**Planetary gear servo actuator for robot joints**

**Who and why**
- Builders of small arms, legged robots and exoskeletons buy joints in series batches. They want motor, planetary gear and driver in one body that bolts straight between two links.
- Joints get swapped between robots, so the bolt patterns are fixed.

**Volume and cost**
- 1,500 a year.
- Mid-priced: cost matters, but not ahead of torque for the size.

**Performance**
- 27 N m continuous at 38 rpm, 55.9 N m peak, top speed 294°/s (49 rpm), endless rotation.
- 24 V supply, usable from 12 to 40 V; 156 W input at rated load.
- Output face carries 900 N across and 225 N of axial pull.
- Backlash at the output: 15 arcmin at most.
- Need not hold position with the power off.

**Size and mass**
- At most 90 mm across and 80 mm long, including everything that stands out.
- At most 900 g with the driver.

**Environment**
- Working temperature −20 to 80 °C.
- IP54 for motor and gears. The robot's own covers shield the connectors.
- No regreasing in service.

**Must mate with**
- Fixed link: eight M3 screws, evenly spaced on a 74 mm circle, from the front or the rear. A front-mounted link has a 60 mm bore.
- Moving link: six M4 screws on a 30 mm circle, a 15 mm pilot, and holes for three 5 mm dowels on a 28 mm circle. The dowels stand out 3 mm, each midway between two screws.
- Harness: one XT30 (2+2) plug for power and CAN, one three-pin JST GH plug for RS485, both entering from the side.

**Service**
- The driver can be replaced without opening the gears.

# The design

**What the numbers ask of the motor**

At 27 N m and 38 rpm the output delivers 27 × 3.98 = 107 W from 156 W, so 49 W becomes heat. The bare body has about 0.024 m² of surface. At 10 W/m²K and a 60 K rise that sheds 14 W, so most of the heat has to leave through the mounting link. The motor's stator must therefore sit on the piece that bolts to a front-mounted link; a rear-mounted link gets the heat through one more joint.

I choose an outer rotor with a bought 60 × 10 mm stator. Behind a 48:1 gear of about 90% efficiency it must give 27 / (48 × 0.9) = 0.63 N m. That is 21 N at the 30.2 mm gap radius, or 11 kPa over the gap's area, reasonable without a fan. At 30:1 it would be 17 kPa. An inner rotor in the same 68 mm, with its 9.5 mm deep stator outside, has a gap radius of about 24.5 mm. It loses a third of the torque and fills the middle, which I want for gears.

One planetary stage cannot make 48:1: with a 12-tooth sun the ring needs 564 teeth. I split it into 8:1 and then 6:1. The reverse order loses. With the planets 14 mm off the axis, the tooth force is the same either way, but an 8:1 output sun would be 7.0 mm across instead of 9.3, with more sharply curved flanks.

**Dowels that are also planet pins**

The moving link wants three 5 mm dowels on a 28 mm circle, and three planets want pins in much the same place. I make them one piece: a 5 × 28 hardened pin stands out 3 mm, passes through the flange, carries its planet and ends in the output carrier. Peak load on each is 55.9 / (3 × 0.014) = 1.33 kN.

This fixes the gear centres at 14 mm. Teeth of 12, 24 and 60 at module 0.8 give 14.4 and would need so much negative shift that the sun or the planet is undercut. Teeth of 13, 26 and 65 at module 0.7 give 13.65, and positive shift brings them to 14 while strengthening the sun.

The price is accuracy. Each pin is pressed into two plates, so any mismatch between the hole patterns bends it. The holes are drilled, trued with an end mill and reamed in one holding, to a position zone of 0.015 mm. With half the resulting scatter on each pin, bending is 3 × 206,000 × 5 × 0.0075 / 10.5² = 210 MPa, and the peak load adds about 1,330 × 10.5 / (8 × 12.3) = 140. Hardened bearing steel bears over 1,500.

**Staying inside a 60 mm bore**

A front-mounted link slides over everything ahead of the lugs. A common crossed-roller bearing with a 40 mm bore is 65 mm outside and does not fit. One with a 30 mm bore does not reach round the pins, which span 33 mm. I use two sealed 40 × 50 × 6 ball bearings, one on each side of the planets, with centres 16.5 mm apart. With 900 N at the flange's face the front one carries 900 × 23 / 16.5 = 1.25 kN, against about 2.2 kN that it takes at rest. The carrier's posts lie between the inner rings, so pull goes to the cap and push to the housing. A picked shim sets the end play.

The output ring gear is itself the outer wall. A separate shell would take its thickness from the 6 mm outside the tooth roots, where eight M2.5 screws must also pass. The ring holds back 5/6 of 55.9, or 46.6 N m. I don't trust friction on faces wet with sealant, so two 2.5 mm dowels take it: 46.6 / (2 × 0.0275) = 850 N each, or 68 MPa on the housing's 6061, which yields at 240.

**Ten millimetres hidden in the stator**

The rear of the input stage and the front rotor bearing lie inside the stator's 41 mm bore. With the stator behind that bearing, the joint would grow by 10 mm to 80.5, over the limit. The lugged housing's tube carries the stator outside, and the input ring and rotor bearing inside. The rotor's second bearing sits in the rear wall. A spigot with 0.02 mm of play lines the two up, because the air gap is only 0.4 mm.

The input carrier runs in a single 30 × 37 × 4 bearing on purpose. It can tip slightly, so the output sun, splined into it, finds the middle of its three planets.

Four of the five ball bearings sit on aluminium, which grows more than bearing steel, so I order them all with C3 clearance. The input carrier is bonded into its bearing, since a light press would let go at −20 °C.

**Materials and making**

Housings, cap and cover are 6061, turned and milled from stock, then anodised black with seats and threads masked. At 1,500 a year a casting die would have little to earn back, because nearly every inside face still needs turning. Planets and suns are 16MnCr5, hobbed and case hardened. The rings are broached 42CrMo4. The output carrier is 42CrMo4 for its slim posts; the flange, input carrier and keeper are 7075. The rotor has a mild-steel yoke, broached with 28 slots that set the magnets' pitch, on a spoked aluminium disc.

**Leads and driver**

No cable crosses the moving joint. Three phase leads and the thermistor's pair run past the rotor in a moulded PA6-GF30 trough, inside a solid land of the finned housing, and turn in to the board at the rear. A magnet in the rotor's end faces an encoder chip under the board. Beside it, under the bridge, a land of the finned housing rises to 0.5 mm from the board, and heat-conducting putty fills the gap. Both sockets look out through a flat in the cover, and a key pin lets the cover seat one way only.

**Order of assembly**

Input ring, stator and rotor go into the lugged housing first; a guide sleeve holds the rotor against the magnets' pull. Leads and finned housing follow. The greased input stage then enters from the front, followed by the output stage with its bearings already pressed on by their inner rings, and the cap. Board and cover close the rear. To change a driver, four cover screws and four board screws come out, three phases are unsoldered and the thermistor is unplugged; the gears stay shut. The new board is set on fresh putty.

**Check against the brief**

- **Torque:** to be tested. The pins are sized for 55.9 N m, but the output sun's flanks see about 1,050 MPa at rated torque and 1,050 × √(55.9 / 27) = 1,510 MPa at peak. They stay unground, and this is the gear train's weak spot. Before release their pitting life must be worked out; if it is short, they must be ground or the gears widened.
- **Speed:** to be tested. 49 rpm is 2,350 rpm at the motor. At 1.29 N m for 13.5 A its back voltage there, reckoned as for a DC motor, is about 0.096 × 246 = 23.6 V, so at 24 V this is an unloaded speed; at 12 V it is out of reach, and so are the rated 38 rpm, as 12 / 23.6 × 49 = 25. Unless the buyer agrees to that, the winding needs fewer turns and the bridge must carry more current.
- **Supply and input power:** to be tested. Capacitors are rated 100 V and transistors 60 V, above the 40 V limit.
- **900 N and 225 N:** met at rest, with 1.25 of 2.2 kN on the front bearing (with the pull, 0.6 × 1.25 + 0.5 × 0.225 = 0.86 kN, which does not govern); the bearings' life while turning under this load is to be tested. Tilt is limited to about 2.2 kN × 16.5 mm = 36 N m, so a long or heavy link needs a bearing of its own.
- **Backlash:** to be tested. By calculation, (0.032 + 0.010) / 14 for the output stage plus (0.04 + 0.01) / (9.6 × 6) for the input stage is 13.3 arcmin, or 13.5 at the output teeth's working pressure angle. Every joint is measured at run-in, and one over 15 gets other planets. Should the output ring slip in its dowels' 0.03 mm play, 5/6 × 0.03 / 27.5 adds 3.1 arcmin and breaks the limit, so those holes need a closer fit. So do the dowel holes between the housings, which add 0.03 / 37.5, or 2.8 arcmin, on a rear-mounted link.
- **Size:** met, 80 mm across and 70.5 long over the dowels, against 90 and 80.
- **Mass:** met. The specified mass is 777 g; the pieces add up to an estimated 800 g, against 900.
- **Temperature:** missed, on present estimates. Cooled by the air round the board alone, the bridge transistors may reach 190 °C against their 150 °C limit in air of only 45 °C. The same rise in 80 °C air would mean 190 + 35 = 225 °C. Hence the land under the bridge: over its 7 × 18 mm, putty of 3 W/mK has 0.0005 / (3 × 0.000126) = 1.3 K/W, where the full 2.6 mm under the board would have 6.9. That alone does not meet the need. With the body 60 K above 80 °C air, the housing itself is at 140 °C, which leaves 10 K for putty and board. Before release I must work out the bridge's loss, the board's own resistance and the heat that the link has to take, so that the bridge stays below 150 °C at 27 N m; the model does not have these figures. Then comes a test at that load in 80 °C air. The bearings' usual nitrile seals, good for about 100 °C, would need to be fluororubber. Starting at −20 °C is to be tested.
- **IP54:** to be tested for motor and gears. The sockets' mouths are unsealed.
- **Regreasing:** none planned; grease life is to be tested.
- **Interfaces:** met at nominal sizes. Cap and output ring are 59.94 mm across, since at a full 60 they would have no play to slide in the link's 60 mm bore. A rear-mounted link must clear the 57 mm cover and be cut away where the plugs enter; whether the buyer's links allow this is still to be asked.
- **Endless rotation and driver service:** met.
- **Power-off holding:** not required, so there is no brake.
- **Cost:** not costed.

Two more trade-offs remain. With one encoder, the reading repeats every 360 / 48 = 7.5° of the flange, so the robot homes the joint after power-up. And the input carrier's bearing is trapped between spacer and input ring with no adjustment, so that stack's tolerances must be worked out before release, and a shim added between spacer and housing if they can pinch it.

design.py (build123d, millimetres) builds the pieces and their assembly, and ends with product, the parts list, where each made piece names the folder of its shop programs. Its other words: bodies: what moves as one, the first standing still; joins: how the copies of a body hold; joints: a tree, each at 0 in the pose drawn; flexible: thin and springy; couples: gears, screws, belts and cables; cables: drawn only; order: each copy with the way it comes from, and how far; show: about six seconds of the product at work; stands: false if it is held, hung or bolted down; mounted: what a wall, door or bench holds; planet: wheels on a carrier; part_of: the larger machine; carries: the load of its use; yearly: how many are made in a year; spec: the ratings, loads, sizes and flows of such a product; drives: what moves each axis; tools: tool points with their payload; tolerances: datums, sizes and fits that matter, by piece. Part 1 of 2:

FILE: design.py
"""Joint actuator: an outer-rotor motor, a 48:1 two-stage planetary reducer and their driver.

Every piece is built along z, from its front face toward the rear. A station (..._AT) is a depth behind the flange's face.
A turned shape is two lists of corners, outside and inside, each from front to rear: (diameter, z) or (diameter, z, chamfer).
"""
from math import acos, atan2, cos, degrees, floor, hypot, pi, radians, sin, tan
from typing import NamedTuple

from build123d import *


# Fits
EDGE = 0.3  # lead-in and edge chamfer
PRESS = 0.02  # interference of h6 pins and of the input sun's stub
PIN_POSITION = 0.015  # tolerance zone of the planet pins' holes, so that any plate presses onto any carrier's pins
DOWEL_PLAY = 0.03  # in the piece that is set on the dowels
BEARING_GRIP = 0.004  # k5 journals: inside the thin bearings' radial clearance
SLIP = 0.04  # play of bonded seats and of the cover's spigot
SPIGOT_PLAY = 0.02  # the spigot that lines up the rotor's two bearings
RACE_PLAY = 0.01  # G6 bores over needle cages
CARRIER_PLAY = 0.02  # bond line of the input carrier in its bearing
KNURL_RISE = 0.25  # DIN 82 RAA 0.5: the crests' diameter over the blank's
PITCH = {2: 0.4, 2.5: 0.45, 3: 0.5, 4: 0.7}  # ISO metric coarse
CLEARANCE = {2: 2.2, 2.5: 2.7, 4: 4.3}  # ISO 273 fine
MOUTH = 0.2  # countersink at tapped and reamed holes
DRILL_POINT, PIN_LEAD_ANGLE = 118, 15
SEAT_RUN_OUT = 0.5  # a reamer stops so far over a flat floor; the pin's chamfer enters the step

# Stations
CAP_AT = 1
RING_AT = 7.5
LUGS_AT = 22
PLATE_AT = 31
FINS_AT = 35.3
REAR_AT = 56.5
END_AT = 67.5
BODY_D = 80
BAND_D = 59.94  # slides into the link's 60 mm bore


class Bearing(NamedTuple):
    bore: float
    outside: float
    width: float


OUTPUT_BEARING = Bearing(40, 50, 6)  # 6708-2RS; C3, as the aluminium flange grows in it when warm
CARRIER_BEARING = Bearing(30, 37, 4)  # 6706-ZZ; C3, for its aluminium carrier
ROTOR_BEARING = Bearing(10, 15, 4)  # 6700-2RS; C3, for its aluminium journal
OUTPUT_NEEDLES = Bearing(5, 8, 10)  # K5x8x10
INPUT_NEEDLES = Bearing(3, 5, 7)  # K3x5x7
CAGE_UNDERSIZE = 0.2
SHIM_T = 0.2  # DIN 988 thrust washers and shim
PLANET_FLOAT = 0.1


class Gear(NamedTuple):
    module: float
    teeth: int
    shift: float
    tip_d: float
    thinning: float  # off each tooth


PRESSURE_ANGLE = 20
OUTPUT_THINNING, INPUT_THINNING = 0.016, 0.02  # 10.5 arcmin of backlash at the flange, 13.5 with the needles' play
INPUT_RING_CLOSURE = 0.02  # what pressing the ring in takes from each tooth space
PLANETS = 3
OUTPUT_SUN = Gear(0.7, 13, 0.5, 11.1, OUTPUT_THINNING)  # its flanks bear 1050 MPa at the rated torque
OUTPUT_PLANET = Gear(0.7, 26, 0.05, 19.6, OUTPUT_THINNING)
OUTPUT_RING = Gear(0.7, 65, 0.6, 45, OUTPUT_THINNING)
INPUT_SUN = Gear(0.4, 12, 0.3, 5.8, INPUT_THINNING)
INPUT_PLANET = Gear(0.4, 36, -0.3, 14.95, INPUT_THINNING)
INPUT_RING = Gear(0.4, 84, -0.3, 32.8, INPUT_THINNING + INPUT_RING_CLOSURE)
OUTPUT_RATIO = 1 + OUTPUT_RING.teeth / OUTPUT_SUN.teeth
INPUT_RATIO = 1 + INPUT_RING.teeth / INPUT_SUN.teeth

# Output flange; its three dowels are the planet pins
FLANGE_D, FLANGE_L = OUTPUT_BEARING.bore, 9.5
PILOT_D, PILOT_DEPTH = 15, 6.5
OUTPUT_PIN_R, OUTPUT_PIN_L, OUTPUT_PIN_OUT = 14, 28, 3
FLANGE_TAP, FLANGE_TAP_R, FLANGE_TAP_DEPTH, FLANGE_TAPS = 4, 15, 6, 6
FLANGE_SCREW, FLANGE_SCREW_L, FLANGE_SCREW_R = 4, 12, 14.5
FLANGE_CBORE_D, FLANGE_CBORE_DEPTH = 7.5, 4.5
POST_ANGLE = 180 / PLANETS
FLANGE_TAP_ANGLE = 180 / FLANGE_TAPS
OUTPUT_ANGLE = -40

# Bearing cap
CAP_L, CAP_CHAMFER, CAP_BORE = RING_AT - CAP_AT, 1.2, 40.6
LUGS = 8
LUG_ANGLE = 180 / LUGS
CAP_SCREW, CAP_SCREW_L, CAP_SCREW_R = 2.5, 25, 27.5
NOTCH_W, CAP_NOTCH_DEPTH, CAP_NOTCH_CHAMFER = 5.5, 1.6, 0.25
FRONT_BEARING_AT = FLANGE_L - OUTPUT_BEARING.width
RELIEF_D, RELIEF = 46, 0.25  # keeps faces off the output bearings' inner rings

# Output stage
OUTPUT_POST_L = OUTPUT_NEEDLES.width + 2 * SHIM_T + PLANET_FLOAT
REAR_BEARING_AT = FLANGE_L + OUTPUT_POST_L
OUTPUT_POST_D, OUTPUT_CARRIER_BORE, OUTPUT_POCKET_R, OUTPUT_POST_TAP_DEPTH = 42, 17, 10.5, 9
UNDERCUT_D, UNDERCUT_W, OUTPUT_VENT_D = 39.6, 0.7, 2
RING_L = LUGS_AT - RING_AT
RING_SHOULDER_GAP = 0.2  # the bearings centre the ring; only cap, spacer and shim set their end play
DOWEL_D, DOWEL_L, RING_DOWELS, DOWEL_ROOM = 2.5, 10, 2, 1
SPACER_AT, SPACER_D, SPACER_L, SPACER_BORE = REAR_BEARING_AT + OUTPUT_BEARING.width, 49.6, 1, 34.5
OUTPUT_SUN_AT, SPLINE_D, SPLINE_L, SPLINE_BORE = 9.8, 10, 4.3, 8.6

# Input stage
# Its carrier tips freely in a single ball bearing, so that the output sun finds the middle of its three planets.
INPUT_CARRIER_AT = SPACER_AT + SPACER_L
INPUT_PIN_R = INPUT_SUN.module * (INPUT_SUN.teeth + INPUT_PLANET.teeth) / 2
INPUT_PIN_L, INPUT_PLATE_L, INPUT_VENT_D = 12, 4.5, 1.6
INPUT_POST_L = INPUT_NEEDLES.width + 2 * SHIM_T + PLANET_FLOAT
INPUT_POST_D, INPUT_POST_BORE, INPUT_POCKET_R = 31.5, 16, 8
INPUT_FACE, INPUT_HUB_D = 6, 7
KEEPER_AT = INPUT_CARRIER_AT + INPUT_PLATE_L + INPUT_POST_L
KEEPER_D, KEEPER_L, KEEPER_BORE = 30, 2, 8
KEEPER_SCREW, KEEPER_SCREW_L, KEEPER_SCREW_R, KEEPER_TAP_DEPTH, KEEPER_CSK_D = 2, 6, 11.5, 5, 4.5
INPUT_RING_AT = INPUT_CARRIER_AT + CARRIER_BEARING.width
INPUT_RING_D, INPUT_RING_L, INPUT_RING_RECESS_D, INPUT_RING_RECESS = 36.6, 8, 34.8, 1
INPUT_RING_GRIP, INPUT_RING_BITE, INPUT_RING_KNURL_L = 0.04, 0.1, 3  # its plain pilot and its knurl's crests are so much larger than the seat
INPUT_SUN_AT, SHANK_D, SHANK_L, SHANK_PLAY = 32, 4, 5, 0.01  # a slip fit where the front rotor bearing lies over it
STUB_D, STUB_L = 3.5, 3.5  # the knurled press fit, between the rotor's two journals

# Lugged housing
HUB_D = 60.5
LUG_TIP_W, LUG_W, LUG_KNEE_R, LUG_KNEE_FILLET, LUG_ROOT_FILLET = 4, 7, 36, 3, 3.5
MOUNT_TAP, MOUNT_R, LUG_TAP_DEPTH = 3, 37, 6.5
CAP_TAP_DEPTH = 8
PLATE_CHAMFER_ARC = 34  # the rim's chamfer stops short of the lugs
SPIGOT_L, RECESS_D, RECESS_AT = 1.2, 67, 32.8
STATOR_SHOULDER_D, TUBE_END_AT, STATOR_FLAT = 44, 44, 20.1  # the flat clocks the stator to the leads' channel
KEEPER_ROOM_D, END_WALL_AT = 33.5, 41.6
ROTOR_AT, ROTOR_BOSS_D, ROTOR_LIP_D, WAVE_GAP = 43, 20, 13, 0.6

# Finned housing
FINNED_L = REAR_AT - FINS_AT
GROOVE_W, GROOVE_L, GROOVE_DEPTH, GROOVE_FLARE = 3, 17, 2.5, 30
GROOVE_FIRST, GROOVE_PITCH, GROOVES = 7.5, 5, 6
SHALLOW_DEPTH = 1.2  # the groove that lies over a rear mounting thread
HOUSING_SCREW, HOUSING_SCREW_L, HOUSING_SCREWS, HOUSING_NOTCH_DEPTH = 2.5, 22, 4, 3  # 1.5 d of thread in the plate
MOTOR_ROOM_D, REAR_WALL_AT = 70, 52.5
REAR_TAP_DEPTH = 4.5
HOUSING_DOWEL_R, HOUSING_DOWEL_OUT = 37.5, 3  # carry the peak torque when it is mounted by the rear
POCKET_R, POCKET_W, POCKET_DEPTH, LONG_POCKET, SHORT_POCKET = 33.5, 7, 1.5, (32.5, 57.5), (11.5, 13.5)
PANEL_R, PANEL_T, SPOKE_W, WINDOW_FILLET = (10.5, 22.6), 1, 7, 3  # thin panels close the motor between the rear wall's spokes
REAR_BOSS_D, REAR_BOSS_AT, PAD_BORE, PAD_W = 19, 57.5, 34, 4.5  # the board rests on four pads alone
BRIDGE_LAND_R, BRIDGE_LAND_W, BRIDGE_LAND_FILLET, BRIDGE_GAP = (12, 19), 18, 1, 0.5  # takes the bridge's heat; putty fills the gap
KEY_PIN_D, KEY_PIN_L, KEY_PIN_OUT, KEY_PIN_R = 2.5, 6, 3, 27.3  # stands before the cover's flat, so that it seats one way only
LEAD_ANGLE = 45  # the leads run inside one of the wide lands
CHANNEL_W, CHANNEL_R, CHANNEL_FILLET, CHANNEL_END_AT, LEAD_WINDOW_R = 12, 38, 2.6, 55.4, (20.2, 26.7)

# Lead guard
GUARD_T, GUARD_PLAY, GUARD_DRAFT, GUARD_INSIDE_W, GUARD_BEND, GUARD_FILLET = 1, 0.2, 0.6, 8.2, 2.9, 0.4
GUARD_NOSE_AT, GUARD_NOSE_T, GUARD_PARTING_AT, GUARD_END_AT = 36.8, 0.5, 38.3, 58
COMB_L, PEG_D, PEG_L, PEG_R, PEG_Y, PEG_PLAY = 1, 1.4, 1, 36.05, 4.9, 0.1

# Motor
STATOR_AT, STATOR_D, STATOR_BORE, STATOR_L, SLOTS = 37, 60, 41, 10, 24
BACK_IRON_D, TOOTH_W, SHOE_T, SLOT_MOUTH = 45, 3, 1, 1.8
COIL_R, COIL_W, COIL_HEAD, COIL_FILLET = (22.8, 28.6), (5.7, 7), 2.2, 1.2
STAR_RING_T, STAR_RING_L = 1.8, 1.6
NTC_SIZE, NTC_R = (3, 1.6, 0.9), 26.8
POLES, MAGNET_W, AIR_GAP = 28, 5.5, 0.4
YOKE_AT, YOKE_D, YOKE_BORE, WEB_AT, WEB_T, WEB_CHAMFER = STATOR_AT, 68, 64.2, 50, 1.5, 0.8
MAGNET_SLOT_D, MAGNET_SLOT_W = 65, MAGNET_W + 0.1  # the ribs between the slots set the magnets' pitch
ROTOR_SHOULDER_D, DISH_D, ROTOR_END_AT = 11.5, 61.5, 57.3
ROTOR_SPOKES, ROTOR_SPOKE_W, ROTOR_WINDOW_R = 6, 5, (12, 27)
SENSOR_MAGNET_D, SENSOR_MAGNET_L = 6, 2.5
WAVE_D, WAVE_BORE, WAVE_T, WAVE_PRELOAD = 14.8, 12.4, 0.3, 0.4  # 8 N on the rotor's bearings

# Driver
BOARD_AT, BOARD_D, BOARD_T, BOARD_PORT_X = 59.1, 52, 1.2, -24.3
TONGUE_W, TONGUE_ROOT_X, TONGUE_FILLET = 25, -16.6, 1
BOARD_SCREW, BOARD_SCREW_L, BOARD_SCREW_R, DRIVER_TAP_DEPTH = 2, 4, 19.5, 4
BOARD_NOTCH_R, BOARD_NOTCH_W, BOARD_NOTCH_ARC = 25.2, 6, 18
PHASE_X, PHASE_PITCH, PHASE_HOLE, PHASE_D, NTC_LEAD_D = 22.3, 3.2, 1.6, 1.5, 0.6
POWER_SOCKET, POWER_SOCKET_Y = (9, 14.4, 5.2), -3  # XT30 (2+2): length, width, height; its plug passes the heads of the rear mounting screws
POWER_PINS = [(-4.3, 2), (0.7, 2), (3.6, 0.8), (5.6, 0.8)]  # (y, hole) of minus, plus, CAN low, CAN high
POWER_LEGS, POWER_ANCHORS, ANCHOR_PITCH, ANCHOR_HOLE = 13.1, 3.1, 15.3, 1  # XT30PW: solder legs and fixing legs, behind the mouth
LEG_PLAY, LEG_OUT = 0.3, 0.8
BUS_SOCKET, BUS_SOCKET_X, BUS_SOCKET_Y = (4.05, 7, 4.25), -23.7, 9.2  # JST GH, 3 pins
NTC_SOCKET, NTC_SOCKET_X, NTC_SOCKET_Y, NTC_PITCH = (4.25, 4, 2.9), 7.4, 18, 1  # JST SH, 2 pins, on top of the board
NTC_Y, NTC_NOTCH_X, NTC_NOTCH_W = PHASE_PITCH / 2, 25.4, 2.2  # where the thermistor's pair comes round the board's edge
COVER_D, COVER_L, COVER_BORE, COVER_WALL, COVER_TOP, COVER_FLAT = 57, END_AT - REAR_AT, 45, 1.2, 1, 24.5
COVER_SCREW, COVER_SCREW_L, COVER_SCREW_R, COVER_NOTCH_W, COVER_NOTCH_DEPTH = 2, 12, 26, 4.4, 2.2
RELIEF_W, RELIEF_ARC, PORT_W, PORT_Y, PORT_DEPTH, PORT_FILLET = 5.4, 64, 27.8, 0.7, 7.5, 1.6
GASKET_T, GASKET_GRIP, GASKET_SIDE_GRIP, GASKET_SILL_GRIP = 2, 0.3, 0.7, 0.8  # each strip is squeezed 25 to 40%

SOCKET_HEADS = {2: (3.8, 2, 1.5), 2.5: (4.5, 2.5, 2), 4: (7, 4, 3)}  # ISO 4762: head diameter, height, key
BUTTON_HEAD = (4.7, 1.4, 1.5)  # ISO 7380 M2.5
COUNTERSUNK_HEAD = (4.48, 1.24, 1.3)  # ISO 10642 M2


def polar(r, angle):
    return r * cos(radians(angle)), r * sin(radians(angle))


def spaced(count, first=0):
    return [first + k * 360 / count for k in range(count)]


def half_section(outside, inside):
    """The (radius, z) points round a turned shape, with its chamfers cut."""
    corners = outside + inside[::-1]
    points = []
    for k, (d, z, *chamfer_size) in enumerate(corners):
        here = Vector(d / 2, z)
        for d2, z2, *_ in (corners[k - 1], corners[(k + 1) % len(corners)]) if chamfer_size else ():
            points.append(tuple(here + (Vector(d2 / 2, z2) - here).normalized() * chamfer_size[0])[:2])
        if not chamfer_size:
            points.append((d / 2, z))
    return points


def section(outside, inside):
    with BuildSketch(Plane.XZ) as sketch:
        with BuildLine():
            Polyline(*half_section(outside, inside), close=True)
        make_face()
    return sketch.sketch


def sleeve(outside_d, bore, length, chamfer_size=EDGE):
    """Corners of a plain ring with all four edges chamfered."""
    return [[(d, 0, chamfer_size), (d, length, chamfer_size)] for d in (outside_d, bore)]


def tap_drill(thread, depth):
    """Diameter and full-size depth of the hole under a blind thread."""
    return thread - PITCH[thread], depth + 2 * PITCH[thread]


def drill_tip(d):
    return d / 2 / tan(radians(DRILL_POINT / 2))


def bored(d, depth, core=None):
    """The room of a countersunk hole from z = 0 toward +z; core is the drilled hole that goes on under it."""
    corners = [(d + 2 * MOUTH, 0), (d, MOUTH), (d, depth)]
    end = depth
    if core:
        corners += [(core[0], depth), core]
        end = core[1] + drill_tip(core[0])
    with BuildPart() as hole:
        revolve(section(corners, [(0, 0), (0, end)]), axis=Axis.Z)
    return hole.part


def seat_drill(d):
    return floor(10 * d - 0.5) / 10


def pin_seat(d, depth):
    """The room of a reamed hole with a flat floor, on which a pin stops."""
    with BuildPart() as hole:
        add(bored(d, depth - SEAT_RUN_OUT))
        Cylinder(seat_drill(d) / 2, depth, align=(Align.CENTER, Align.CENTER, Align.MIN))
    return hole.part


def tapped(thread, depth):
    return bored(thread, depth, tap_drill(thread, depth))


def holes_at(radius, angles, z=0, from_rear=False):
    return Locations(*[Location((*polar(radius, a), z), (180 * from_rear, 0, 0)) for a in angles])


def root_d(gear, internal=False):
    return gear.module * (gear.teeth + 2 * gear.shift + (2.5 if internal else -2.5))


def tooth_form(gear, inner_d, outer_d, thinning, steps=4):
    """One involute flank as (radius, angle off the tooth's middle); root and crest are rounded beyond its ends."""
    alpha = radians(PRESSURE_ANGLE)
    base = gear.module * gear.teeth / 2 * cos(alpha)
    half = (pi / 2 + 2 * gear.shift * tan(alpha) - thinning / gear.module) / gear.teeth + tan(alpha) - alpha
    first, last = max(base, inner_d / 2 + 0.2 * gear.module), outer_d / 2 - 0.2 * gear.module
    radii = [first + (last - first) * (k / steps) ** 1.5 for k in range(steps + 1)]
    return [(r, degrees(half - tan(acos(base / r)) + acos(base / r))) for r in radii]


def toothed(gear, inner_d, outer_d, thinning):
    """A toothed outline with one tooth on +x."""
    flank = tooth_form(gear, inner_d, outer_d, thinning)
    (low, wide), (high, narrow), step = flank[0], flank[-1], 360 / gear.teeth
    with BuildSketch() as sketch:
        with BuildLine():
            for a in spaced(gear.teeth):
                Spline(*[polar(r, a - off) for r, off in flank])
                ThreePointArc(polar(high, a - narrow), polar(outer_d / 2, a), polar(high, a + narrow))
                Spline(*[polar(r, a + off) for r, off in flank[::-1]])
                ThreePointArc(polar(low, a + wide), polar(inner_d / 2, a + step / 2), polar(low, a + step - wide))
        make_face()
    return sketch.sketch


def outer_teeth(gear):
    """What the hob leaves of a blank; the blank's own diameter forms the tips."""
    return gear, root_d(gear), gear.tip_d + gear.module / 2, gear.thinning


def inner_teeth(gear):
    """What the broach takes from a ring; the ring's bore forms the tips."""
    return gear, gear.tip_d - gear.module / 2, root_d(gear, internal=True), -gear.thinning


SPLINE_TEETH = OUTPUT_SUN, SPLINE_BORE - OUTPUT_SUN.module / 2, SPLINE_D + OUTPUT_SUN.module / 2, OUTPUT_SUN.thinning - SLIP


def open_notch(radius, width, angles, z):
    """Round a screw and on outward: a counterbore that runs out through the rim, or a pad."""
    with BuildSketch(Plane.XY.offset(z)) as sketch:
        with Locations(*[Rot(0, 0, a) * Pos(radius + width / 2, 0) for a in angles]):
            SlotCenterToCenter(width, width)
    return sketch.sketch


def arc_slots(radius, width, spans, z):
    with BuildSketch(Plane.XY.offset(z)) as sketch:
        for start, end in spans:
            SlotArc(Edge.make_three_point_arc(*[polar(radius, a) for a in (start, (start + end) / 2, end)]), width)
    return sketch.sketch


def spoked_windows(radii, spokes, spoke_w):
    with BuildSketch() as sketch:
        Circle(radii[1])
        Circle(radii[0], mode=Mode.SUBTRACT)
        with PolarLocations(radii[1] / 2, spokes):
            Rectangle(radii[1] + 1, spoke_w, mode=Mode.SUBTRACT)
        fillet([v for v in sketch.vertices() if min(abs(Vector(v).dot(Vector(polar(1, a + 90)))) for a in spaced(spokes)) < spoke_w / 2 + 0.01], WINDOW_FILLET)
    return sketch.sketch


def lead_way(start, end, z, angle=LEAD_ANGLE, play=0):
    """The leads' channel between two radii, or what lies in it with that play."""
    with BuildSketch(Plane.XY.offset(z)) as sketch:
        with Locations(Rot(0, 0, angle) * Pos((start + end) / 2, 0)):
            RectangleRounded(end - start - 2 * play, CHANNEL_W - 2 * play, CHANNEL_FILLET - play)
    return sketch.sketch


PLANET_ANGLES, POST_ANGLES = spaced(PLANETS), spaced(PLANETS, POST_ANGLE)
LUG_ANGLES, SCREW_ANGLES = spaced(LUGS, LUG_ANGLE), spaced(HOUSING_SCREWS)
DOWEL_ANGLES, HOUSING_DOWEL_ANGLES = spaced(RING_DOWELS), spaced(HOUSING_SCREWS, LEAD_ANGLE)[1:]
PORT_ANGLE = LEAD_ANGLE + 180
OUTPUT_PIN_HOLE, INPUT_PIN_HOLE = OUTPUT_NEEDLES.bore - PRESS, INPUT_NEEDLES.bore - PRESS

FLANGE = (
    [(FLANGE_D + BEARING_GRIP, 0, 0.4), (FLANGE_D + BEARING_GRIP, FLANGE_L, EDGE)],
    [(PILOT_D, 0, EDGE), (PILOT_D, PILOT_DEPTH), (0, PILOT_DEPTH), (0, FLANGE_L)],
)


def make_output_flange():
    with BuildPart() as flange:
        revolve(section(*FLANGE), axis=Axis.Z)
        with holes_at(OUTPUT_PIN_R, PLANET_ANGLES):
            add(bored(OUTPUT_PIN_HOLE, FLANGE_L), mode=Mode.SUBTRACT)
        with holes_at(OUTPUT_PIN_R, PLANET_ANGLES, FLANGE_L, from_rear=True):
            add(bored(OUTPUT_PIN_HOLE, 2 * MOUTH), mode=Mode.SUBTRACT)
        with holes_at(FLANGE_SCREW_R, POST_ANGLES):
            add(bored(FLANGE_CBORE_D, FLANGE_CBORE_DEPTH, (CLEARANCE[FLANGE_SCREW], FLANGE_L)), mode=Mode.SUBTRACT)
        with holes_at(FLANGE_TAP_R, spaced(FLANGE_TAPS, FLANGE_TAP_ANGLE)):
            add(tapped(FLANGE_TAP, FLANGE_TAP_DEPTH), mode=Mode.SUBTRACT)
    return flange.part


CAP_SEAT = FRONT_BEARING_AT - SHIM_T - CAP_AT
CAP = (
    [(BAND_D, 0, CAP_CHAMFER), (BAND_D, CAP_L, 0.15)],
    [(CAP_BORE, 0, 0.2), (CAP_BORE, CAP_SEAT - RELIEF), (RELIEF_D, CAP_SEAT - RELIEF), (RELIEF_D, CAP_SEAT),
     (OUTPUT_BEARING.outside, CAP_SEAT), (OUTPUT_BEARING.outside, CAP_L, EDGE)],
)


def make_bearing_cap():
    with BuildPart() as cap:
        revolve(section(*CAP), axis=Axis.Z)
        extrude(open_notch(CAP_SCREW_R, NOTCH_W, LUG_ANGLES, 0), CAP_NOTCH_DEPTH, mode=Mode.SUBTRACT)
        extrude(open_notch(CAP_SCREW_R, NOTCH_W + 2 * CAP_NOTCH_CHAMFER, LUG_ANGLES, 0), 2 * CAP_NOTCH_CHAMFER, taper=45, mode=Mode.SUBTRACT)
        with holes_at(CAP_SCREW_R, LUG_ANGLES):
            Hole(CLEARANCE[CAP_SCREW] / 2)
    return cap.part


RING_TEETH_FROM, RING_TEETH_TO = FLANGE_L + RING_SHOULDER_GAP - RING_AT, REAR_BEARING_AT - RING_SHOULDER_GAP - RING_AT
RING = (
    [(BAND_D, 0, EDGE), (BAND_D, RING_L, EDGE)],
    [(OUTPUT_BEARING.outside, 0, EDGE), (OUTPUT_BEARING.outside, RING_TEETH_FROM), (OUTPUT_RING.tip_d, RING_TEETH_FROM, EDGE),
     (OUTPUT_RING.tip_d, RING_TEETH_TO, EDGE), (OUTPUT_BEARING.outside, RING_TEETH_TO), (OUTPUT_BEARING.outside, RING_L, 0.2)],
)
RING_DOWEL_DEPTH = DOWEL_L / 2 + DOWEL_ROOM
RING_DOWEL_CORE = DOWEL_D - 0.2, RING_DOWEL_DEPTH + 0.1


def make_output_ring():
    with BuildPart() as ring:
        revolve(section(*RING), axis=Axis.Z)
        extrude(toothed(*inner_teeth(OUTPUT_RING)), RING_L, mode=Mode.SUBTRACT)
        with holes_at(CAP_SCREW_R, LUG_ANGLES):
            Hole(CLEARANCE[CAP_SCREW] / 2)
        with holes_at(CAP_SCREW_R, DOWEL_ANGLES, RING_L, from_rear=True):
            add(bored(DOWEL_D + DOWEL_PLAY, RING_DOWEL_DEPTH, RING_DOWEL_CORE), mode=Mode.SUBTRACT)
    return ring.part


def behind(front, corners):
    """Corners given by their stations, for a piece whose front face lies at front."""
    return [(d, at - front, *rest) for d, at, *rest in corners]


STATOR_SEAT_D, SPIGOT_D = STATOR_BORE - SLIP, MOTOR_ROOM_D - SPIGOT_PLAY
ROTOR_SHOULDER_AT, WAVE_AT = ROTOR_AT + ROTOR_BEARING.width, ROTOR_AT - WAVE_GAP
LUGGED = (
    behind(LUGS_AT, [
        (BODY_D, LUGS_AT, EDGE), (BODY_D, FINS_AT, 0.1), (SPIGOT_D, FINS_AT), (SPIGOT_D, FINS_AT + SPIGOT_L, EDGE),
        (STATOR_SHOULDER_D, FINS_AT + SPIGOT_L), (STATOR_SHOULDER_D, STATOR_AT), (STATOR_SEAT_D, STATOR_AT), (STATOR_SEAT_D, TUBE_END_AT, 0.5),
        (ROTOR_BOSS_D, TUBE_END_AT), (ROTOR_BOSS_D, ROTOR_SHOULDER_AT, EDGE)]),
    behind(LUGS_AT, [
        (OUTPUT_BEARING.outside, LUGS_AT, EDGE), (OUTPUT_BEARING.outside, INPUT_CARRIER_AT),
        (CARRIER_BEARING.outside, INPUT_CARRIER_AT, EDGE), (CARRIER_BEARING.outside, INPUT_RING_AT), (INPUT_RING_D, INPUT_RING_AT + EDGE),
        (INPUT_RING_D, INPUT_RING_AT + INPUT_RING_L), (KEEPER_ROOM_D, INPUT_RING_AT + INPUT_RING_L), (KEEPER_ROOM_D, END_WALL_AT),
        (ROTOR_LIP_D, END_WALL_AT), (ROTOR_LIP_D, WAVE_AT), (ROTOR_BEARING.outside, WAVE_AT), (ROTOR_BEARING.outside, ROTOR_SHOULDER_AT, EDGE)]),
)
LUG_L, PLATE_T = PLATE_AT - LUGS_AT, FINS_AT - PLATE_AT
LUG_OVERRUN = 2
HUB_DOWEL_CORE = DOWEL_D - 0.2, DOWEL_L / 2 + 1
PLATE_DOWEL_DEPTH, SEAT_FLAT = HOUSING_DOWEL_OUT + SEAT_RUN_OUT, STATOR_FLAT - SLIP / 2
PEG_HOLES = hypot(PEG_R, PEG_Y), [LEAD_ANGLE + side * degrees(atan2(PEG_Y, PEG_R)) for side in (-1, 1)]


def lug_outline():
    """The hub with its lugs, whose flanks run on past the rim."""
    slope = (LUG_W - LUG_TIP_W) / 2 / (BODY_D / 2 - LUG_KNEE_R)
    side = [(HUB_D / 4, LUG_W / 2), (LUG_KNEE_R, LUG_W / 2), (BODY_D / 2 + LUG_OVERRUN, LUG_TIP_W / 2 - slope * LUG_OVERRUN)]
    with BuildSketch() as star:
        Circle(HUB_D / 2)
        with PolarLocations(0, LUGS, LUG_ANGLE):
            Polygon(*[(x, -y) for x, y in side], *side[::-1], align=None)
        fillet([v for v in star.vertices() if abs(Vector(v).length - Vector(side[1]).length) < 0.01], LUG_KNEE_FILLET)
        fillet([v for v in star.vertices() if abs(Vector(v).length - HUB_D / 2) < 0.01 and abs(v.Y) > 0.01], LUG_ROOT_FILLET)
    return star.sketch


def make_lugged_housing():
    with BuildPart() as lugs:
        extrude(lug_outline(), LUG_L)
        chamfer(lugs.faces().sort_by(Axis.Z)[0].edges(), EDGE)
        with Locations((0, 0, LUG_L)):
            Cylinder(BODY_D / 2 + LUG_OVERRUN + 1, END_AT, align=(Align.CENTER, Align.CENTER, Align.MIN))
    with BuildPart() as rim_chamfer:
        with BuildSketch(Plane.XZ), Locations((BODY_D / 2, LUG_L)):
            RegularPolygon(EDGE, 4)
        revolve(axis=Axis.Z, revolution_arc=PLATE_CHAMFER_ARC)
    with BuildPart() as housing:
        revolve(section(*LUGGED), axis=Axis.Z)
        add(lugs.part, mode=Mode.INTERSECT)
        with PolarLocations(0, LUGS, -PLATE_CHAMFER_ARC / 2):
            add(rim_chamfer.part, mode=Mode.SUBTRACT)
        with Locations(Rot(0, 0, PORT_ANGLE) * Pos(SEAT_FLAT, 0, STATOR_AT - LUGS_AT)):
            Box(1, STATOR_BORE, STATOR_L, align=(Align.MIN, Align.CENTER, Align.MIN), mode=Mode.SUBTRACT)
        with BuildSketch(Plane.XY.offset(RECESS_AT - LUGS_AT)):  # room for the coil heads and leads
            Circle(RECESS_D / 2)
            add(lead_way(COIL_R[0], CHANNEL_R, 0))
            Circle(STATOR_SHOULDER_D / 2, mode=Mode.SUBTRACT)
        extrude(amount=STATOR_AT - RECESS_AT, mode=Mode.SUBTRACT)
        with holes_at(MOUNT_R, LUG_ANGLES):
            add(tapped(MOUNT_TAP, LUG_TAP_DEPTH), mode=Mode.SUBTRACT)
        with holes_at(CAP_SCREW_R, LUG_ANGLES):
            add(tapped(CAP_SCREW, CAP_TAP_DEPTH), mode=Mode.SUBTRACT)
        with holes_at(CAP_SCREW_R, DOWEL_ANGLES):
            add(bored(DOWEL_D - PRESS, DOWEL_L / 2, HUB_DOWEL_CORE), mode=Mode.SUBTRACT)
        with holes_at(MOUNT_R, SCREW_ANGLES, LUG_L):
            add(bored(HOUSING_SCREW, PLATE_T), mode=Mode.SUBTRACT)
        with holes_at(HOUSING_DOWEL_R, HOUSING_DOWEL_ANGLES, FINS_AT - LUGS_AT, from_rear=True):
            add(pin_seat(DOWEL_D + DOWEL_PLAY, PLATE_DOWEL_DEPTH), mode=Mode.SUBTRACT)
        with holes_at(*PEG_HOLES, RECESS_AT - LUGS_AT):
            Hole((PEG_D + PEG_PLAY) / 2, PEG_L)
    return housing.part


PAD_D = COVER_BORE - SLIP
REAR_SEAT_AT = REAR_WALL_AT + ROTOR_BEARING.width
FINNED = (
    behind(FINS_AT, [(BODY_D, FINS_AT, EDGE), (BODY_D, REAR_AT, EDGE), (PAD_D, REAR_AT), (PAD_D, BOARD_AT, EDGE)]),
    behind(FINS_AT, [
        (MOTOR_ROOM_D, FINS_AT, 0.2), (MOTOR_ROOM_D, REAR_WALL_AT), (ROTOR_BEARING.outside, REAR_WALL_AT, EDGE), (ROTOR_BEARING.outside, REAR_SEAT_AT),
        (ROTOR_LIP_D, REAR_SEAT_AT), (ROTOR_LIP_D, REAR_BOSS_AT), (PAD_BORE, REAR_BOSS_AT), (PAD_BORE, BOARD_AT)]),
)
WALL_DOWEL_DEPTH, KEY_PIN_DEPTH = DOWEL_L - HOUSING_DOWEL_OUT, KEY_PIN_L - KEY_PIN_OUT + EDGE
WALL_DOWEL_CORE = DOWEL_D - 0.2, WALL_DOWEL_DEPTH + DOWEL_ROOM
GROOVE_ANGLES = [GROOVE_FIRST + k * GROOVE_PITCH for k in range(GROOVES)]
LONG_POCKETS = [(a + LONG_POCKET[0], a + LONG_POCKET[1]) for a in SCREW_ANGLES[1:]]
SHORT_POCKETS = [sorted((a + side * SHORT_POCKET[0], a + side * SHORT_POCKET[1])) for a in SCREW_ANGLES for side in (-1, 1)]


def grooves():
    """The twelve grooves of a quarter: angle, radius of the round bottom's centre, and the flare of the wall beside a land."""
    flares = {GROOVE_ANGLES[0]: -GROOVE_FLARE, GROOVE_ANGLES[-1]: GROOVE_FLARE}
    group = [(a, BODY_D / 2 + GROOVE_W / 2 - (SHALLOW_DEPTH if a == LUG_ANGLE else GROOVE_DEPTH), flares.get(a, 0)) for a in GROOVE_ANGLES]
    return group + [(2 * LEAD_ANGLE - a, r, -flare) for a, r, flare in group[::-1]]


def make_finned_housing():
    with BuildPart() as housing:
        revolve(section(*FINNED), axis=Axis.Z)
        with BuildSketch():
            for angle, radius, flare in grooves():
                with Locations(*[Rot(0, 0, angle + a) * Pos(radius, 0) * Rot(0, 0, way) * Pos(GROOVE_W / 2, 0) for a in SCREW_ANGLES for way in {0, flare}]):
                    SlotCenterToCenter(GROOVE_W, GROOVE_W)
        extrude(amount=GROOVE_L, mode=Mode.SUBTRACT)
        extrude(open_notch(MOUNT_R, NOTCH_W, SCREW_ANGLES, FINNED_L), -HOUSING_NOTCH_DEPTH, mode=Mode.SUBTRACT)
        with holes_at(MOUNT_R, SCREW_ANGLES):
            Hole(CLEARANCE[HOUSING_SCREW] / 2)
        with holes_at(HOUSING_DOWEL_R, HOUSING_DOWEL_ANGLES):
            add(bored(DOWEL_D - PRESS, WALL_DOWEL_DEPTH, WALL_DOWEL_CORE), mode=Mode.SUBTRACT)
        extrude(arc_slots(POCKET_R, POCKET_W, LONG_POCKETS + SHORT_POCKETS, FINNED_L), -POCKET_DEPTH, dir=(0, 0, 1), mode=Mode.SUBTRACT)
        with BuildSketch(Plane.XY.offset(FINNED_L)):  # leaves the board's pads and the bearing's boss
            Circle(COVER_D / 2)
            Circle(REAR_BOSS_D / 2, mode=Mode.SUBTRACT)
            add(open_notch(BOARD_SCREW_R, PAD_W, SCREW_ANGLES, 0), mode=Mode.SUBTRACT)
        extrude(amount=BOARD_AT - REAR_AT, mode=Mode.SUBTRACT)
        with BuildSketch(Plane.XY.offset(REAR_WALL_AT + PANEL_T - FINS_AT)):  # the leads' quarter stays solid
            add(spoked_windows(PANEL_R, HOUSING_SCREWS, SPOKE_W))
            Rectangle(COVER_D, COVER_D, align=Align.MIN, mode=Mode.SUBTRACT)
        extrude(amount=BOARD_AT - REAR_WALL_AT, dir=(0, 0, 1), mode=Mode.SUBTRACT)
        with BuildSketch(Plane.XY.offset(FINNED_L)), Locations(Rot(0, 0, LEAD_ANGLE) * Pos(sum(BRIDGE_LAND_R) / 2, 0)):
            RectangleRounded(BRIDGE_LAND_R[1] - BRIDGE_LAND_R[0], BRIDGE_LAND_W, BRIDGE_LAND_FILLET)
        extrude(amount=BOARD_AT - BRIDGE_GAP - REAR_AT)
        extrude(lead_way(LEAD_WINDOW_R[0], CHANNEL_R, 0), CHANNEL_END_AT - FINS_AT, mode=Mode.SUBTRACT)
        extrude(lead_way(*LEAD_WINDOW_R, 0), END_AT, mode=Mode.SUBTRACT)
        with holes_at(KEY_PIN_R, [PORT_ANGLE], FINNED_L, from_rear=True):
            add(pin_seat(KEY_PIN_D - PRESS, KEY_PIN_DEPTH), mode=Mode.SUBTRACT)
        with holes_at(MOUNT_R, LUG_ANGLES, FINNED_L, from_rear=True):
            add(tapped(MOUNT_TAP, REAR_TAP_DEPTH), mode=Mode.SUBTRACT)
        with holes_at(BOARD_SCREW_R, SCREW_ANGLES, BOARD_AT - FINS_AT, from_rear=True):
            add(tapped(BOARD_SCREW, DRIVER_TAP_DEPTH), mode=Mode.SUBTRACT)
        with holes_at(COVER_SCREW_R, SCREW_ANGLES, FINNED_L, from_rear=True):
            add(bored(COVER_SCREW, REAR_AT - REAR_WALL_AT), mode=Mode.SUBTRACT)
    return housing.part


COVER_ROOM = COVER_L - COVER_TOP
COVER = (
    [(COVER_D, 0, 0.2), (COVER_D, COVER_L, 0.5)],
    [(COVER_BORE, 0, EDGE), (COVER_BORE, COVER_ROOM), (0, COVER_ROOM), (0, COVER_L)],
)
DRIVER_SCREW_ANGLES = [a - LEAD_ANGLE for a in SCREW_ANGLES]  # board and cover have the leads on +x and the port on -x
COVER_RELIEF_R = COVER_D / 2 - COVER_WALL - RELIEF_W / 2
COVER_RELIEFS = [(a - RELIEF_ARC / 2, a + RELIEF_ARC / 2) for a in (-90, 0, 90)]


def make_driver_cover():
    with BuildPart() as cover:
        revolve(section(*COVER), axis=Axis.Z)
        split(bisect_by=Plane.YZ.offset(-COVER_FLAT))
        extrude(arc_slots(COVER_RELIEF_R, RELIEF_W, COVER_RELIEFS, 0), COVER_ROOM, dir=(0, 0, 1), mode=Mode.SUBTRACT)
        with BuildSketch(Plane.YZ.offset(-COVER_FLAT)), Locations((PORT_Y, 0)):
            RectangleRounded(PORT_W, 2 * COVER_ROOM, PORT_FILLET)
        extrude(amount=PORT_DEPTH, mode=Mode.SUBTRACT)
        extrude(open_notch(COVER_SCREW_R, COVER_NOTCH_W, DRIVER_SCREW_ANGLES, COVER_L), -COVER_NOTCH_DEPTH, mode=Mode.SUBTRACT)
        with holes_at(COVER_SCREW_R, DRIVER_SCREW_ANGLES):
            Hole(CLEARANCE[COVER_SCREW] / 2)
    return cover.part


OUTPUT_CARRIER_L = OUTPUT_POST_L + OUTPUT_BEARING.width
OUTPUT_PIN_DEPTH = OUTPUT_PIN_L - OUTPUT_PIN_OUT - REAR_BEARING_AT
OUTPUT_CARRIER = (
    [(OUTPUT_POST_D, 0, 0.2), (OUTPUT_POST_D, OUTPUT_POST_L), (FLANGE_D + BEARING_GRIP, OUTPUT_POST_L), (FLANGE_D + BEARING_GRIP, OUTPUT_CARRIER_L, EDGE)],
    [(OUTPUT_CARRIER_BORE, 0, EDGE), (OUTPUT_CARRIER_BORE, OUTPUT_CARRIER_L, 0.5)],
)


def make_output_carrier():
    with BuildPart() as carrier:
        revolve(section(*OUTPUT_CARRIER), axis=Axis.Z)
        with BuildSketch(Plane.XY.offset(OUTPUT_POST_L)):
            Circle(OUTPUT_POST_D / 2)
            Circle(UNDERCUT_D / 2, mode=Mode.SUBTRACT)
        extrude(amount=UNDERCUT_W, mode=Mode.SUBTRACT)
        with BuildSketch(), PolarLocations(OUTPUT_PIN_R, PLANETS):
            Circle(OUTPUT_POCKET_R)
        extrude(amount=OUTPUT_POST_L, mode=Mode.SUBTRACT)
        with holes_at(OUTPUT_PIN_R, PLANET_ANGLES, OUTPUT_POST_L):
            add(pin_seat(OUTPUT_PIN_HOLE, OUTPUT_PIN_DEPTH), mode=Mode.SUBTRACT)
            Hole(OUTPUT_VENT_D / 2)
        with holes_at(FLANGE_SCREW_R, POST_ANGLES):
            add(tapped(FLANGE_SCREW, OUTPUT_POST_TAP_DEPTH), mode=Mode.SUBTRACT)
    return carrier.part


def make_gear(gear, blank):
    # The flanks stay as hobbed and hardened, where a gear maker would grind them
    with BuildPart() as wheel:
        revolve(section(*blank), axis=Axis.Z)
        extrude(toothed(*outer_teeth(gear)), END_AT, both=True, mode=Mode.INTERSECT)
    return wheel.part


OUTPUT_RACE_D, INPUT_RACE_D = OUTPUT_NEEDLES.outside + RACE_PLAY, INPUT_NEEDLES.outside + RACE_PLAY
OUTPUT_PLANET_BLANK = sleeve(OUTPUT_PLANET.tip_d, OUTPUT_RACE_D, OUTPUT_NEEDLES.width, 0.2)
OUTPUT_SUN_FACE = INPUT_CARRIER_AT - OUTPUT_SUN_AT
OUTPUT_SUN_L = OUTPUT_SUN_FACE + SPLINE_L
OUTPUT_SUN_BLANK = (
    [(OUTPUT_SUN.tip_d, 0, EDGE), (OUTPUT_SUN.tip_d, OUTPUT_SUN_FACE), (SPLINE_D, OUTPUT_SUN_FACE), (SPLINE_D, OUTPUT_SUN_L, EDGE)],
    [(0, 0), (0, OUTPUT_SUN_L)],
)
INPUT_HUB_L = (INPUT_NEEDLES.width - INPUT_FACE) / 2
INPUT_PLANET_BLANK = (
    [(INPUT_HUB_D, 0), (INPUT_HUB_D, INPUT_HUB_L), (INPUT_PLANET.tip_d, INPUT_HUB_L, 0.2), (INPUT_PLANET.tip_d, INPUT_HUB_L + INPUT_FACE, 0.2),
     (INPUT_HUB_D, INPUT_HUB_L + INPUT_FACE), (INPUT_HUB_D, INPUT_NEEDLES.width)],
    [(INPUT_RACE_D, 0, 0.2), (INPUT_RACE_D, INPUT_NEEDLES.width, 0.2)],
)
INPUT_SUN_FACE = ROTOR_AT - INPUT_SUN_AT
STUB_FROM = INPUT_SUN_FACE + SHANK_L
INPUT_SUN_L = STUB_FROM + STUB_L
INPUT_SUN_BLANK = (  # the ground shank centres it; the stub has a straight knurl
    [(INPUT_SUN.tip_d, 0, EDGE), (INPUT_SUN.tip_d, INPUT_SUN_FACE), (SHANK_D - SHANK_PLAY, INPUT_SUN_FACE), (SHANK_D - SHANK_PLAY, STUB_FROM - EDGE),
     (STUB_D + PRESS, STUB_FROM), (STUB_D + PRESS, INPUT_SUN_L, EDGE)],
    [(0, 0), (0, INPUT_SUN_L)],
)


def make_output_planet():
    return make_gear(OUTPUT_PLANET, OUTPUT_PLANET_BLANK)


def make_output_sun():
    return make_gear(OUTPUT_SUN, OUTPUT_SUN_BLANK)


def make_input_planet():
    return make_gear(INPUT_PLANET, INPUT_PLANET_BLANK)


def make_input_sun():
    return make_gear(INPUT_SUN, INPUT_SUN_BLANK)


SPACER = (
    [(SPACER_D, 0, 0.2), (SPACER_D, SPACER_L)],
    [(RELIEF_D, 0), (RELIEF_D, RELIEF), (SPACER_BORE, RELIEF), (SPACER_BORE, SPACER_L)],
)


def make_turned(corners):
    with BuildPart() as piece:
        revolve(section(*corners), axis=Axis.Z)
    return piece.part


def make_bearing_spacer():
    return make_turned(SPACER)


INPUT_CARRIER_L = INPUT_PLATE_L + INPUT_POST_L
INPUT_PIN_DEPTH = INPUT_PIN_L - INPUT_POST_L - KEEPER_L
INPUT_CARRIER = (
    [(CARRIER_BEARING.bore - CARRIER_PLAY, 0, EDGE), (CARRIER_BEARING.bore - CARRIER_PLAY, CARRIER_BEARING.width),
     (INPUT_POST_D, CARRIER_BEARING.width), (INPUT_POST_D, INPUT_CARRIER_L, EDGE)],
    [(SPLINE_BORE, 0, EDGE), (SPLINE_BORE, INPUT_PLATE_L), (INPUT_POST_BORE, INPUT_PLATE_L), (INPUT_POST_BORE, INPUT_CARRIER_L, EDGE)],
)


def make_input_carrier():
    with BuildPart() as carrier:
        revolve(section(*INPUT_CARRIER), axis=Axis.Z)
        with BuildSketch(Plane.XY.offset(INPUT_PLATE_L)), PolarLocations(INPUT_PIN_R, PLANETS):
            Circle(INPUT_POCKET_R)
        extrude(amount=INPUT_POST_L, mode=Mode.SUBTRACT)
        extrude(toothed(*SPLINE_TEETH), INPUT_PLATE_L, mode=Mode.SUBTRACT)
        with holes_at(INPUT_PIN_R, PLANET_ANGLES, INPUT_PLATE_L, from_rear=True):
            add(pin_seat(INPUT_PIN_HOLE, INPUT_PIN_DEPTH), mode=Mode.SUBTRACT)
            Hole(INPUT_VENT_D / 2)
        with holes_at(KEEPER_SCREW_R, POST_ANGLES, INPUT_CARRIER_L, from_rear=True):
            add(tapped(KEEPER_SCREW, KEEPER_TAP_DEPTH), mode=Mode.SUBTRACT)
    return carrier.part


KEEPER = sleeve(KEEPER_D, KEEPER_BORE, KEEPER_L)


def make_keeper_plate():
    with BuildPart() as keeper:
        revolve(section(*KEEPER), axis=Axis.Z)
        with holes_at(INPUT_PIN_R, PLANET_ANGLES):
            add(bored(INPUT_PIN_HOLE, KEEPER_L), mode=Mode.SUBTRACT)
        with holes_at(KEEPER_SCREW_R, POST_ANGLES, KEEPER_L):
            CounterSinkHole(CLEARANCE[KEEPER_SCREW] / 2, KEEPER_CSK_D / 2, counter_sink_angle=90)
    return keeper.part


INPUT_RING_KNURL_D, INPUT_RING_PILOT_D = INPUT_RING_D + INPUT_RING_BITE - KNURL_RISE, INPUT_RING_D + INPUT_RING_GRIP

INPUT_RING_BLANK = (  # the front band, drawn as its blank, has a straight knurl; heat-treated steel without a nitrided case
    [(INPUT_RING_KNURL_D, 0), (INPUT_RING_KNURL_D, INPUT_RING_KNURL_L), (INPUT_RING_PILOT_D, INPUT_RING_KNURL_L + EDGE), (INPUT_RING_PILOT_D, INPUT_RING_L, EDGE)],
    [(INPUT_RING_RECESS_D, 0), (INPUT_RING_RECESS_D, INPUT_RING_RECESS), (INPUT_RING.tip_d, INPUT_RING_RECESS, EDGE), (INPUT_RING.tip_d, INPUT_RING_L)],
)


def make_input_ring():
    with BuildPart() as ring:
        revolve(section(*INPUT_RING_BLANK), axis=Axis.Z)
        extrude(toothed(*inner_teeth(INPUT_RING)), INPUT_RING_L, mode=Mode.SUBTRACT)
    return ring.part


JOURNAL_D, MAGNET_SEAT_D = ROTOR_BEARING.bore + BEARING_GRIP, SENSOR_MAGNET_D + 0.05
SENSOR_MAGNET_AT, SHANK_BORE_L = ROTOR_END_AT - SENSOR_MAGNET_L, SHANK_L + EDGE
ROTOR = (
    behind(ROTOR_AT, [
        (JOURNAL_D, ROTOR_AT, EDGE), (JOURNAL_D, ROTOR_SHOULDER_AT), (YOKE_BORE - SLIP, ROTOR_SHOULDER_AT, EDGE), (YOKE_BORE - SLIP, WEB_AT),
        (YOKE_D, WEB_AT), (YOKE_D, WEB_AT + WEB_T, WEB_CHAMFER), (ROTOR_SHOULDER_D, WEB_AT + WEB_T), (ROTOR_SHOULDER_D, REAR_WALL_AT),
        (JOURNAL_D, REAR_WALL_AT), (JOURNAL_D, ROTOR_END_AT, EDGE)]),
    behind(ROTOR_AT, [
        (SHANK_D, ROTOR_AT, 0.2), (SHANK_D, ROTOR_AT + SHANK_BORE_L), (STUB_D, ROTOR_AT + SHANK_BORE_L), (STUB_D, SENSOR_MAGNET_AT),
        (MAGNET_SEAT_D, SENSOR_MAGNET_AT), (MAGNET_SEAT_D, ROTOR_END_AT, 0.2)]),
)


def make_rotor_disc():
    with BuildPart() as disc:
        revolve(section(*ROTOR), axis=Axis.Z)
        with BuildSketch():
            Circle(DISH_D / 2)
            Circle(ROTOR_SHOULDER_D / 2, mode=Mode.SUBTRACT)
        extrude(amount=WEB_AT - ROTOR_AT, mode=Mode.SUBTRACT)
        extrude(spoked_windows(ROTOR_WINDOW_R, ROTOR_SPOKES, ROTOR_SPOKE_W), ROTOR_END_AT - ROTOR_AT, dir=(0, 0, 1), mode=Mode.SUBTRACT)
    return disc.part


YOKE_L = WEB_AT - YOKE_AT
YOKE = sleeve(YOKE_D, YOKE_BORE, YOKE_L)


def make_rotor_yoke():
    with BuildPart() as yoke:
        revolve(section(*YOKE), axis=Axis.Z)
        with BuildSketch():
            with PolarLocations(MAGNET_SLOT_D / 2, POLES):
                Rectangle(MAGNET_SLOT_W, MAGNET_SLOT_W)
            Circle(MAGNET_SLOT_D / 2, mode=Mode.INTERSECT)
        extrude(amount=YOKE_L, mode=Mode.SUBTRACT)
    return yoke.part


PHASE_HOLES = [(PHASE_X, k * PHASE_PITCH) for k in (-1, 0, 1)]
GUARD_R = MOTOR_ROOM_D / 2
GUARD_NOSE, GUARD_PARTING, GUARD_UNDER, GUARD_WALLS, GUARD_L = [
    station - RECESS_AT for station in (GUARD_NOSE_AT, GUARD_PARTING_AT, REAR_WALL_AT, CHANNEL_END_AT - GUARD_PLAY, GUARD_END_AT)]


def guard_face(out, start, nose=False):
    """In side view, what lies on the rotor's side of the guard's floor: of its underside (out = 0), or of its top."""
    top = GUARD_UNDER + out

    def leaning(z):
        return GUARD_R + out + (GUARD_UNDER - z) * tan(radians(GUARD_DRAFT)), z

    foot = [(leaning(start)[0] - out + GUARD_NOSE_T, start), leaning(GUARD_PARTING)] if nose else [leaning(start)]
    with BuildSketch(Plane.XZ) as side:
        Polygon((0, start), *foot, leaning(top), (0, top), align=None)
        fillet(side.vertices().sort_by_distance((*leaning(top), 0))[0], GUARD_BEND + out)
    return side.sketch


def make_lead_guard():
    """A trough that carries the leads past the rotor, open away from it. Its feet are pegged in the lugged housing; its comb stands in the rear wall's window."""
    comb = PHASE_X + COMB_L
    with BuildPart() as trough:
        with BuildSketch(Plane.XY.offset(GUARD_PARTING)) as inside, Locations((comb, 0)):
            Rectangle(CHANNEL_R, GUARD_INSIDE_W, align=(Align.MIN, Align.CENTER))
        extrude(inside.sketch, GUARD_L, taper=-GUARD_DRAFT)
        extrude(guard_face(GUARD_T, GUARD_NOSE), CHANNEL_W, both=True, mode=Mode.SUBTRACT)
        along_floor = trough.edges().filter_by_position(Axis.X, comb, CHANNEL_R).filter_by_position(Axis.Z, 0, GUARD_WALLS)
        fillet([e for e in along_floor if abs(e.center().Y) > GUARD_INSIDE_W / 4], GUARD_FILLET)
    with BuildPart() as mouth:
        extrude(inside.sketch, GUARD_PARTING, dir=(0, 0, -1), taper=-GUARD_DRAFT)
        extrude(guard_face(GUARD_T, GUARD_NOSE, nose=True), CHANNEL_W, both=True, mode=Mode.SUBTRACT)
    with BuildPart() as guard:
        plan = lead_way(LEAD_WINDOW_R[0], CHANNEL_R, GUARD_PARTING, angle=0, play=GUARD_PLAY)
        extrude(plan, GUARD_L - GUARD_PARTING, taper=GUARD_DRAFT)
        extrude(plan, GUARD_PARTING, dir=(0, 0, -1), taper=GUARD_DRAFT)
        extrude(guard_face(0, -PEG_L), CHANNEL_W, both=True, mode=Mode.SUBTRACT)
        add([trough.part, mouth.part], mode=Mode.SUBTRACT)
        with Locations((comb + COMB_L, 0, GUARD_WALLS)):
            Box(CHANNEL_R, CHANNEL_W, GUARD_L, align=(Align.MIN, Align.CENTER, Align.MIN), mode=Mode.SUBTRACT)
        with BuildSketch(Plane.XY.offset(GUARD_UNDER + GUARD_T)), Locations(*[(x + COMB_L, y) for x, y in PHASE_HOLES]):
            SlotCenterToCenter(2 * COMB_L, PHASE_HOLE)
        extrude(amount=GUARD_L - GUARD_UNDER, taper=-GUARD_DRAFT, mode=Mode.SUBTRACT)
        with Locations((PEG_R, -PEG_Y), (PEG_R, PEG_Y)):
            Cone(PEG_D / 2 - PEG_PLAY, PEG_D / 2, PEG_L, align=(Align.CENTER, Align.CENTER, Align.MAX))
    return guard.part


POWER_HOLES = [*[(POWER_LEGS, y, hole) for y, hole in POWER_PINS], *[(POWER_ANCHORS, side * ANCHOR_PITCH / 2, ANCHOR_HOLE) for side in (-1, 1)]]  # from the socket's mouth


def board_outline():
    with BuildSketch() as outline:
        Circle(BOARD_D / 2)
        split(bisect_by=Plane.YZ.offset(TONGUE_ROOT_X))
        add(arc_slots(BOARD_NOTCH_R, BOARD_NOTCH_W, [(a - BOARD_NOTCH_ARC / 2, a + BOARD_NOTCH_ARC / 2) for a in DRIVER_SCREW_ANGLES], 0), mode=Mode.SUBTRACT)
        with Locations((BOARD_PORT_X, PORT_Y)):
            Rectangle(BOARD_D / 2, TONGUE_W, align=(Align.MIN, Align.CENTER))
        fillet([outline.vertices().sort_by_distance((TONGUE_ROOT_X, PORT_Y + side * TONGUE_W / 2, 0))[0] for side in (-1, 1)], TONGUE_FILLET)
        with Locations((NTC_NOTCH_X + NTC_NOTCH_W / 2, NTC_Y)):
            SlotCenterToCenter(NTC_NOTCH_W, NTC_NOTCH_W, mode=Mode.SUBTRACT)
    return outline.sketch


def make_driver_board():
    with BuildPart() as board:
        extrude(board_outline(), BOARD_T, dir=(0, 0, 1))
        with holes_at(BOARD_SCREW_R, DRIVER_SCREW_ANGLES):
            Hole(CLEARANCE[BOARD_SCREW] / 2)
        with Locations(*PHASE_HOLES):
            Hole(PHASE_HOLE / 2)
        for x, y, d in POWER_HOLES:
            with Locations((BOARD_PORT_X + x, POWER_SOCKET_Y + y)):
                Hole(d / 2)
    return board.part


def gasket_outline():
    """As cut, seen along the sockets; y = 0 is the housing's rear face. One window grips the board's tongue and both sockets."""
    sill = BOARD_AT - REAR_AT + GASKET_GRIP
    with BuildSketch() as outline:
        with Locations((PORT_Y, -GASKET_SILL_GRIP)):
            RectangleRounded(PORT_W + 2 * GASKET_SIDE_GRIP, COVER_ROOM + GASKET_SILL_GRIP + GASKET_GRIP, PORT_FILLET, align=(Align.CENTER, Align.MIN))
        with Locations((PORT_Y, sill)):
            Rectangle(TONGUE_W - GASKET_GRIP, BOARD_T - 2 * GASKET_GRIP, align=(Align.CENTER, Align.MIN), mode=Mode.SUBTRACT)
        for middle, (_, width, height), top_grip in ((POWER_SOCKET_Y, POWER_SOCKET, GASKET_GRIP), (BUS_SOCKET_Y, BUS_SOCKET, GASKET_SIDE_GRIP)):
            with Locations((middle, sill)):
                Rectangle(width - 2 * GASKET_GRIP, BOARD_T + height - GASKET_GRIP - top_grip, align=(Align.CENTER, Align.MIN), mode=Mode.SUBTRACT)
    return outline.sketch


def make_port_gasket():
    with BuildPart() as gasket:
        extrude(gasket_outline(), GASKET_T)
    return gasket.part


# Bought parts


def make_bearing_rings(bearing):
    """Inner and outer ring of a deep-groove ball bearing; the balls and seals count to the outer one."""
    land, middle, ball = bearing.bore + (bearing.outside - bearing.bore) / 3, bearing.width / 2, (bearing.outside - bearing.bore) / 8
    groove = [(land, 0), (land, middle - ball), (land - ball, middle - ball / 2), (land - ball, middle + ball / 2), (land, middle + ball), (land, bearing.width)]
    outside, bore = sleeve(bearing.outside, bearing.bore, bearing.width, 0.15)
    return make_turned((groove, bore)), make_turned((outside, [(d + 0.1, z) for d, z in groove]))


def make_needle_cage(needles):
    return make_turned(sleeve(needles.outside, needles.bore + 2 * PRESS, needles.width - CAGE_UNDERSIZE, 0.15))


def make_shim(bore, outside):
    return make_turned([[(d, 0), (d, SHIM_T)] for d in (outside - 0.1, bore + 0.1)])


def make_pin(d, length):
    """A dowel pin with its lead-in toward +z."""
    lead_in = d / 6
    tip = d - 2 * lead_in * tan(radians(PIN_LEAD_ANGLE))
    return make_turned(([(d, 0, d / 12), (d, length - lead_in), (tip, length)], [(0, 0), (0, length)]))
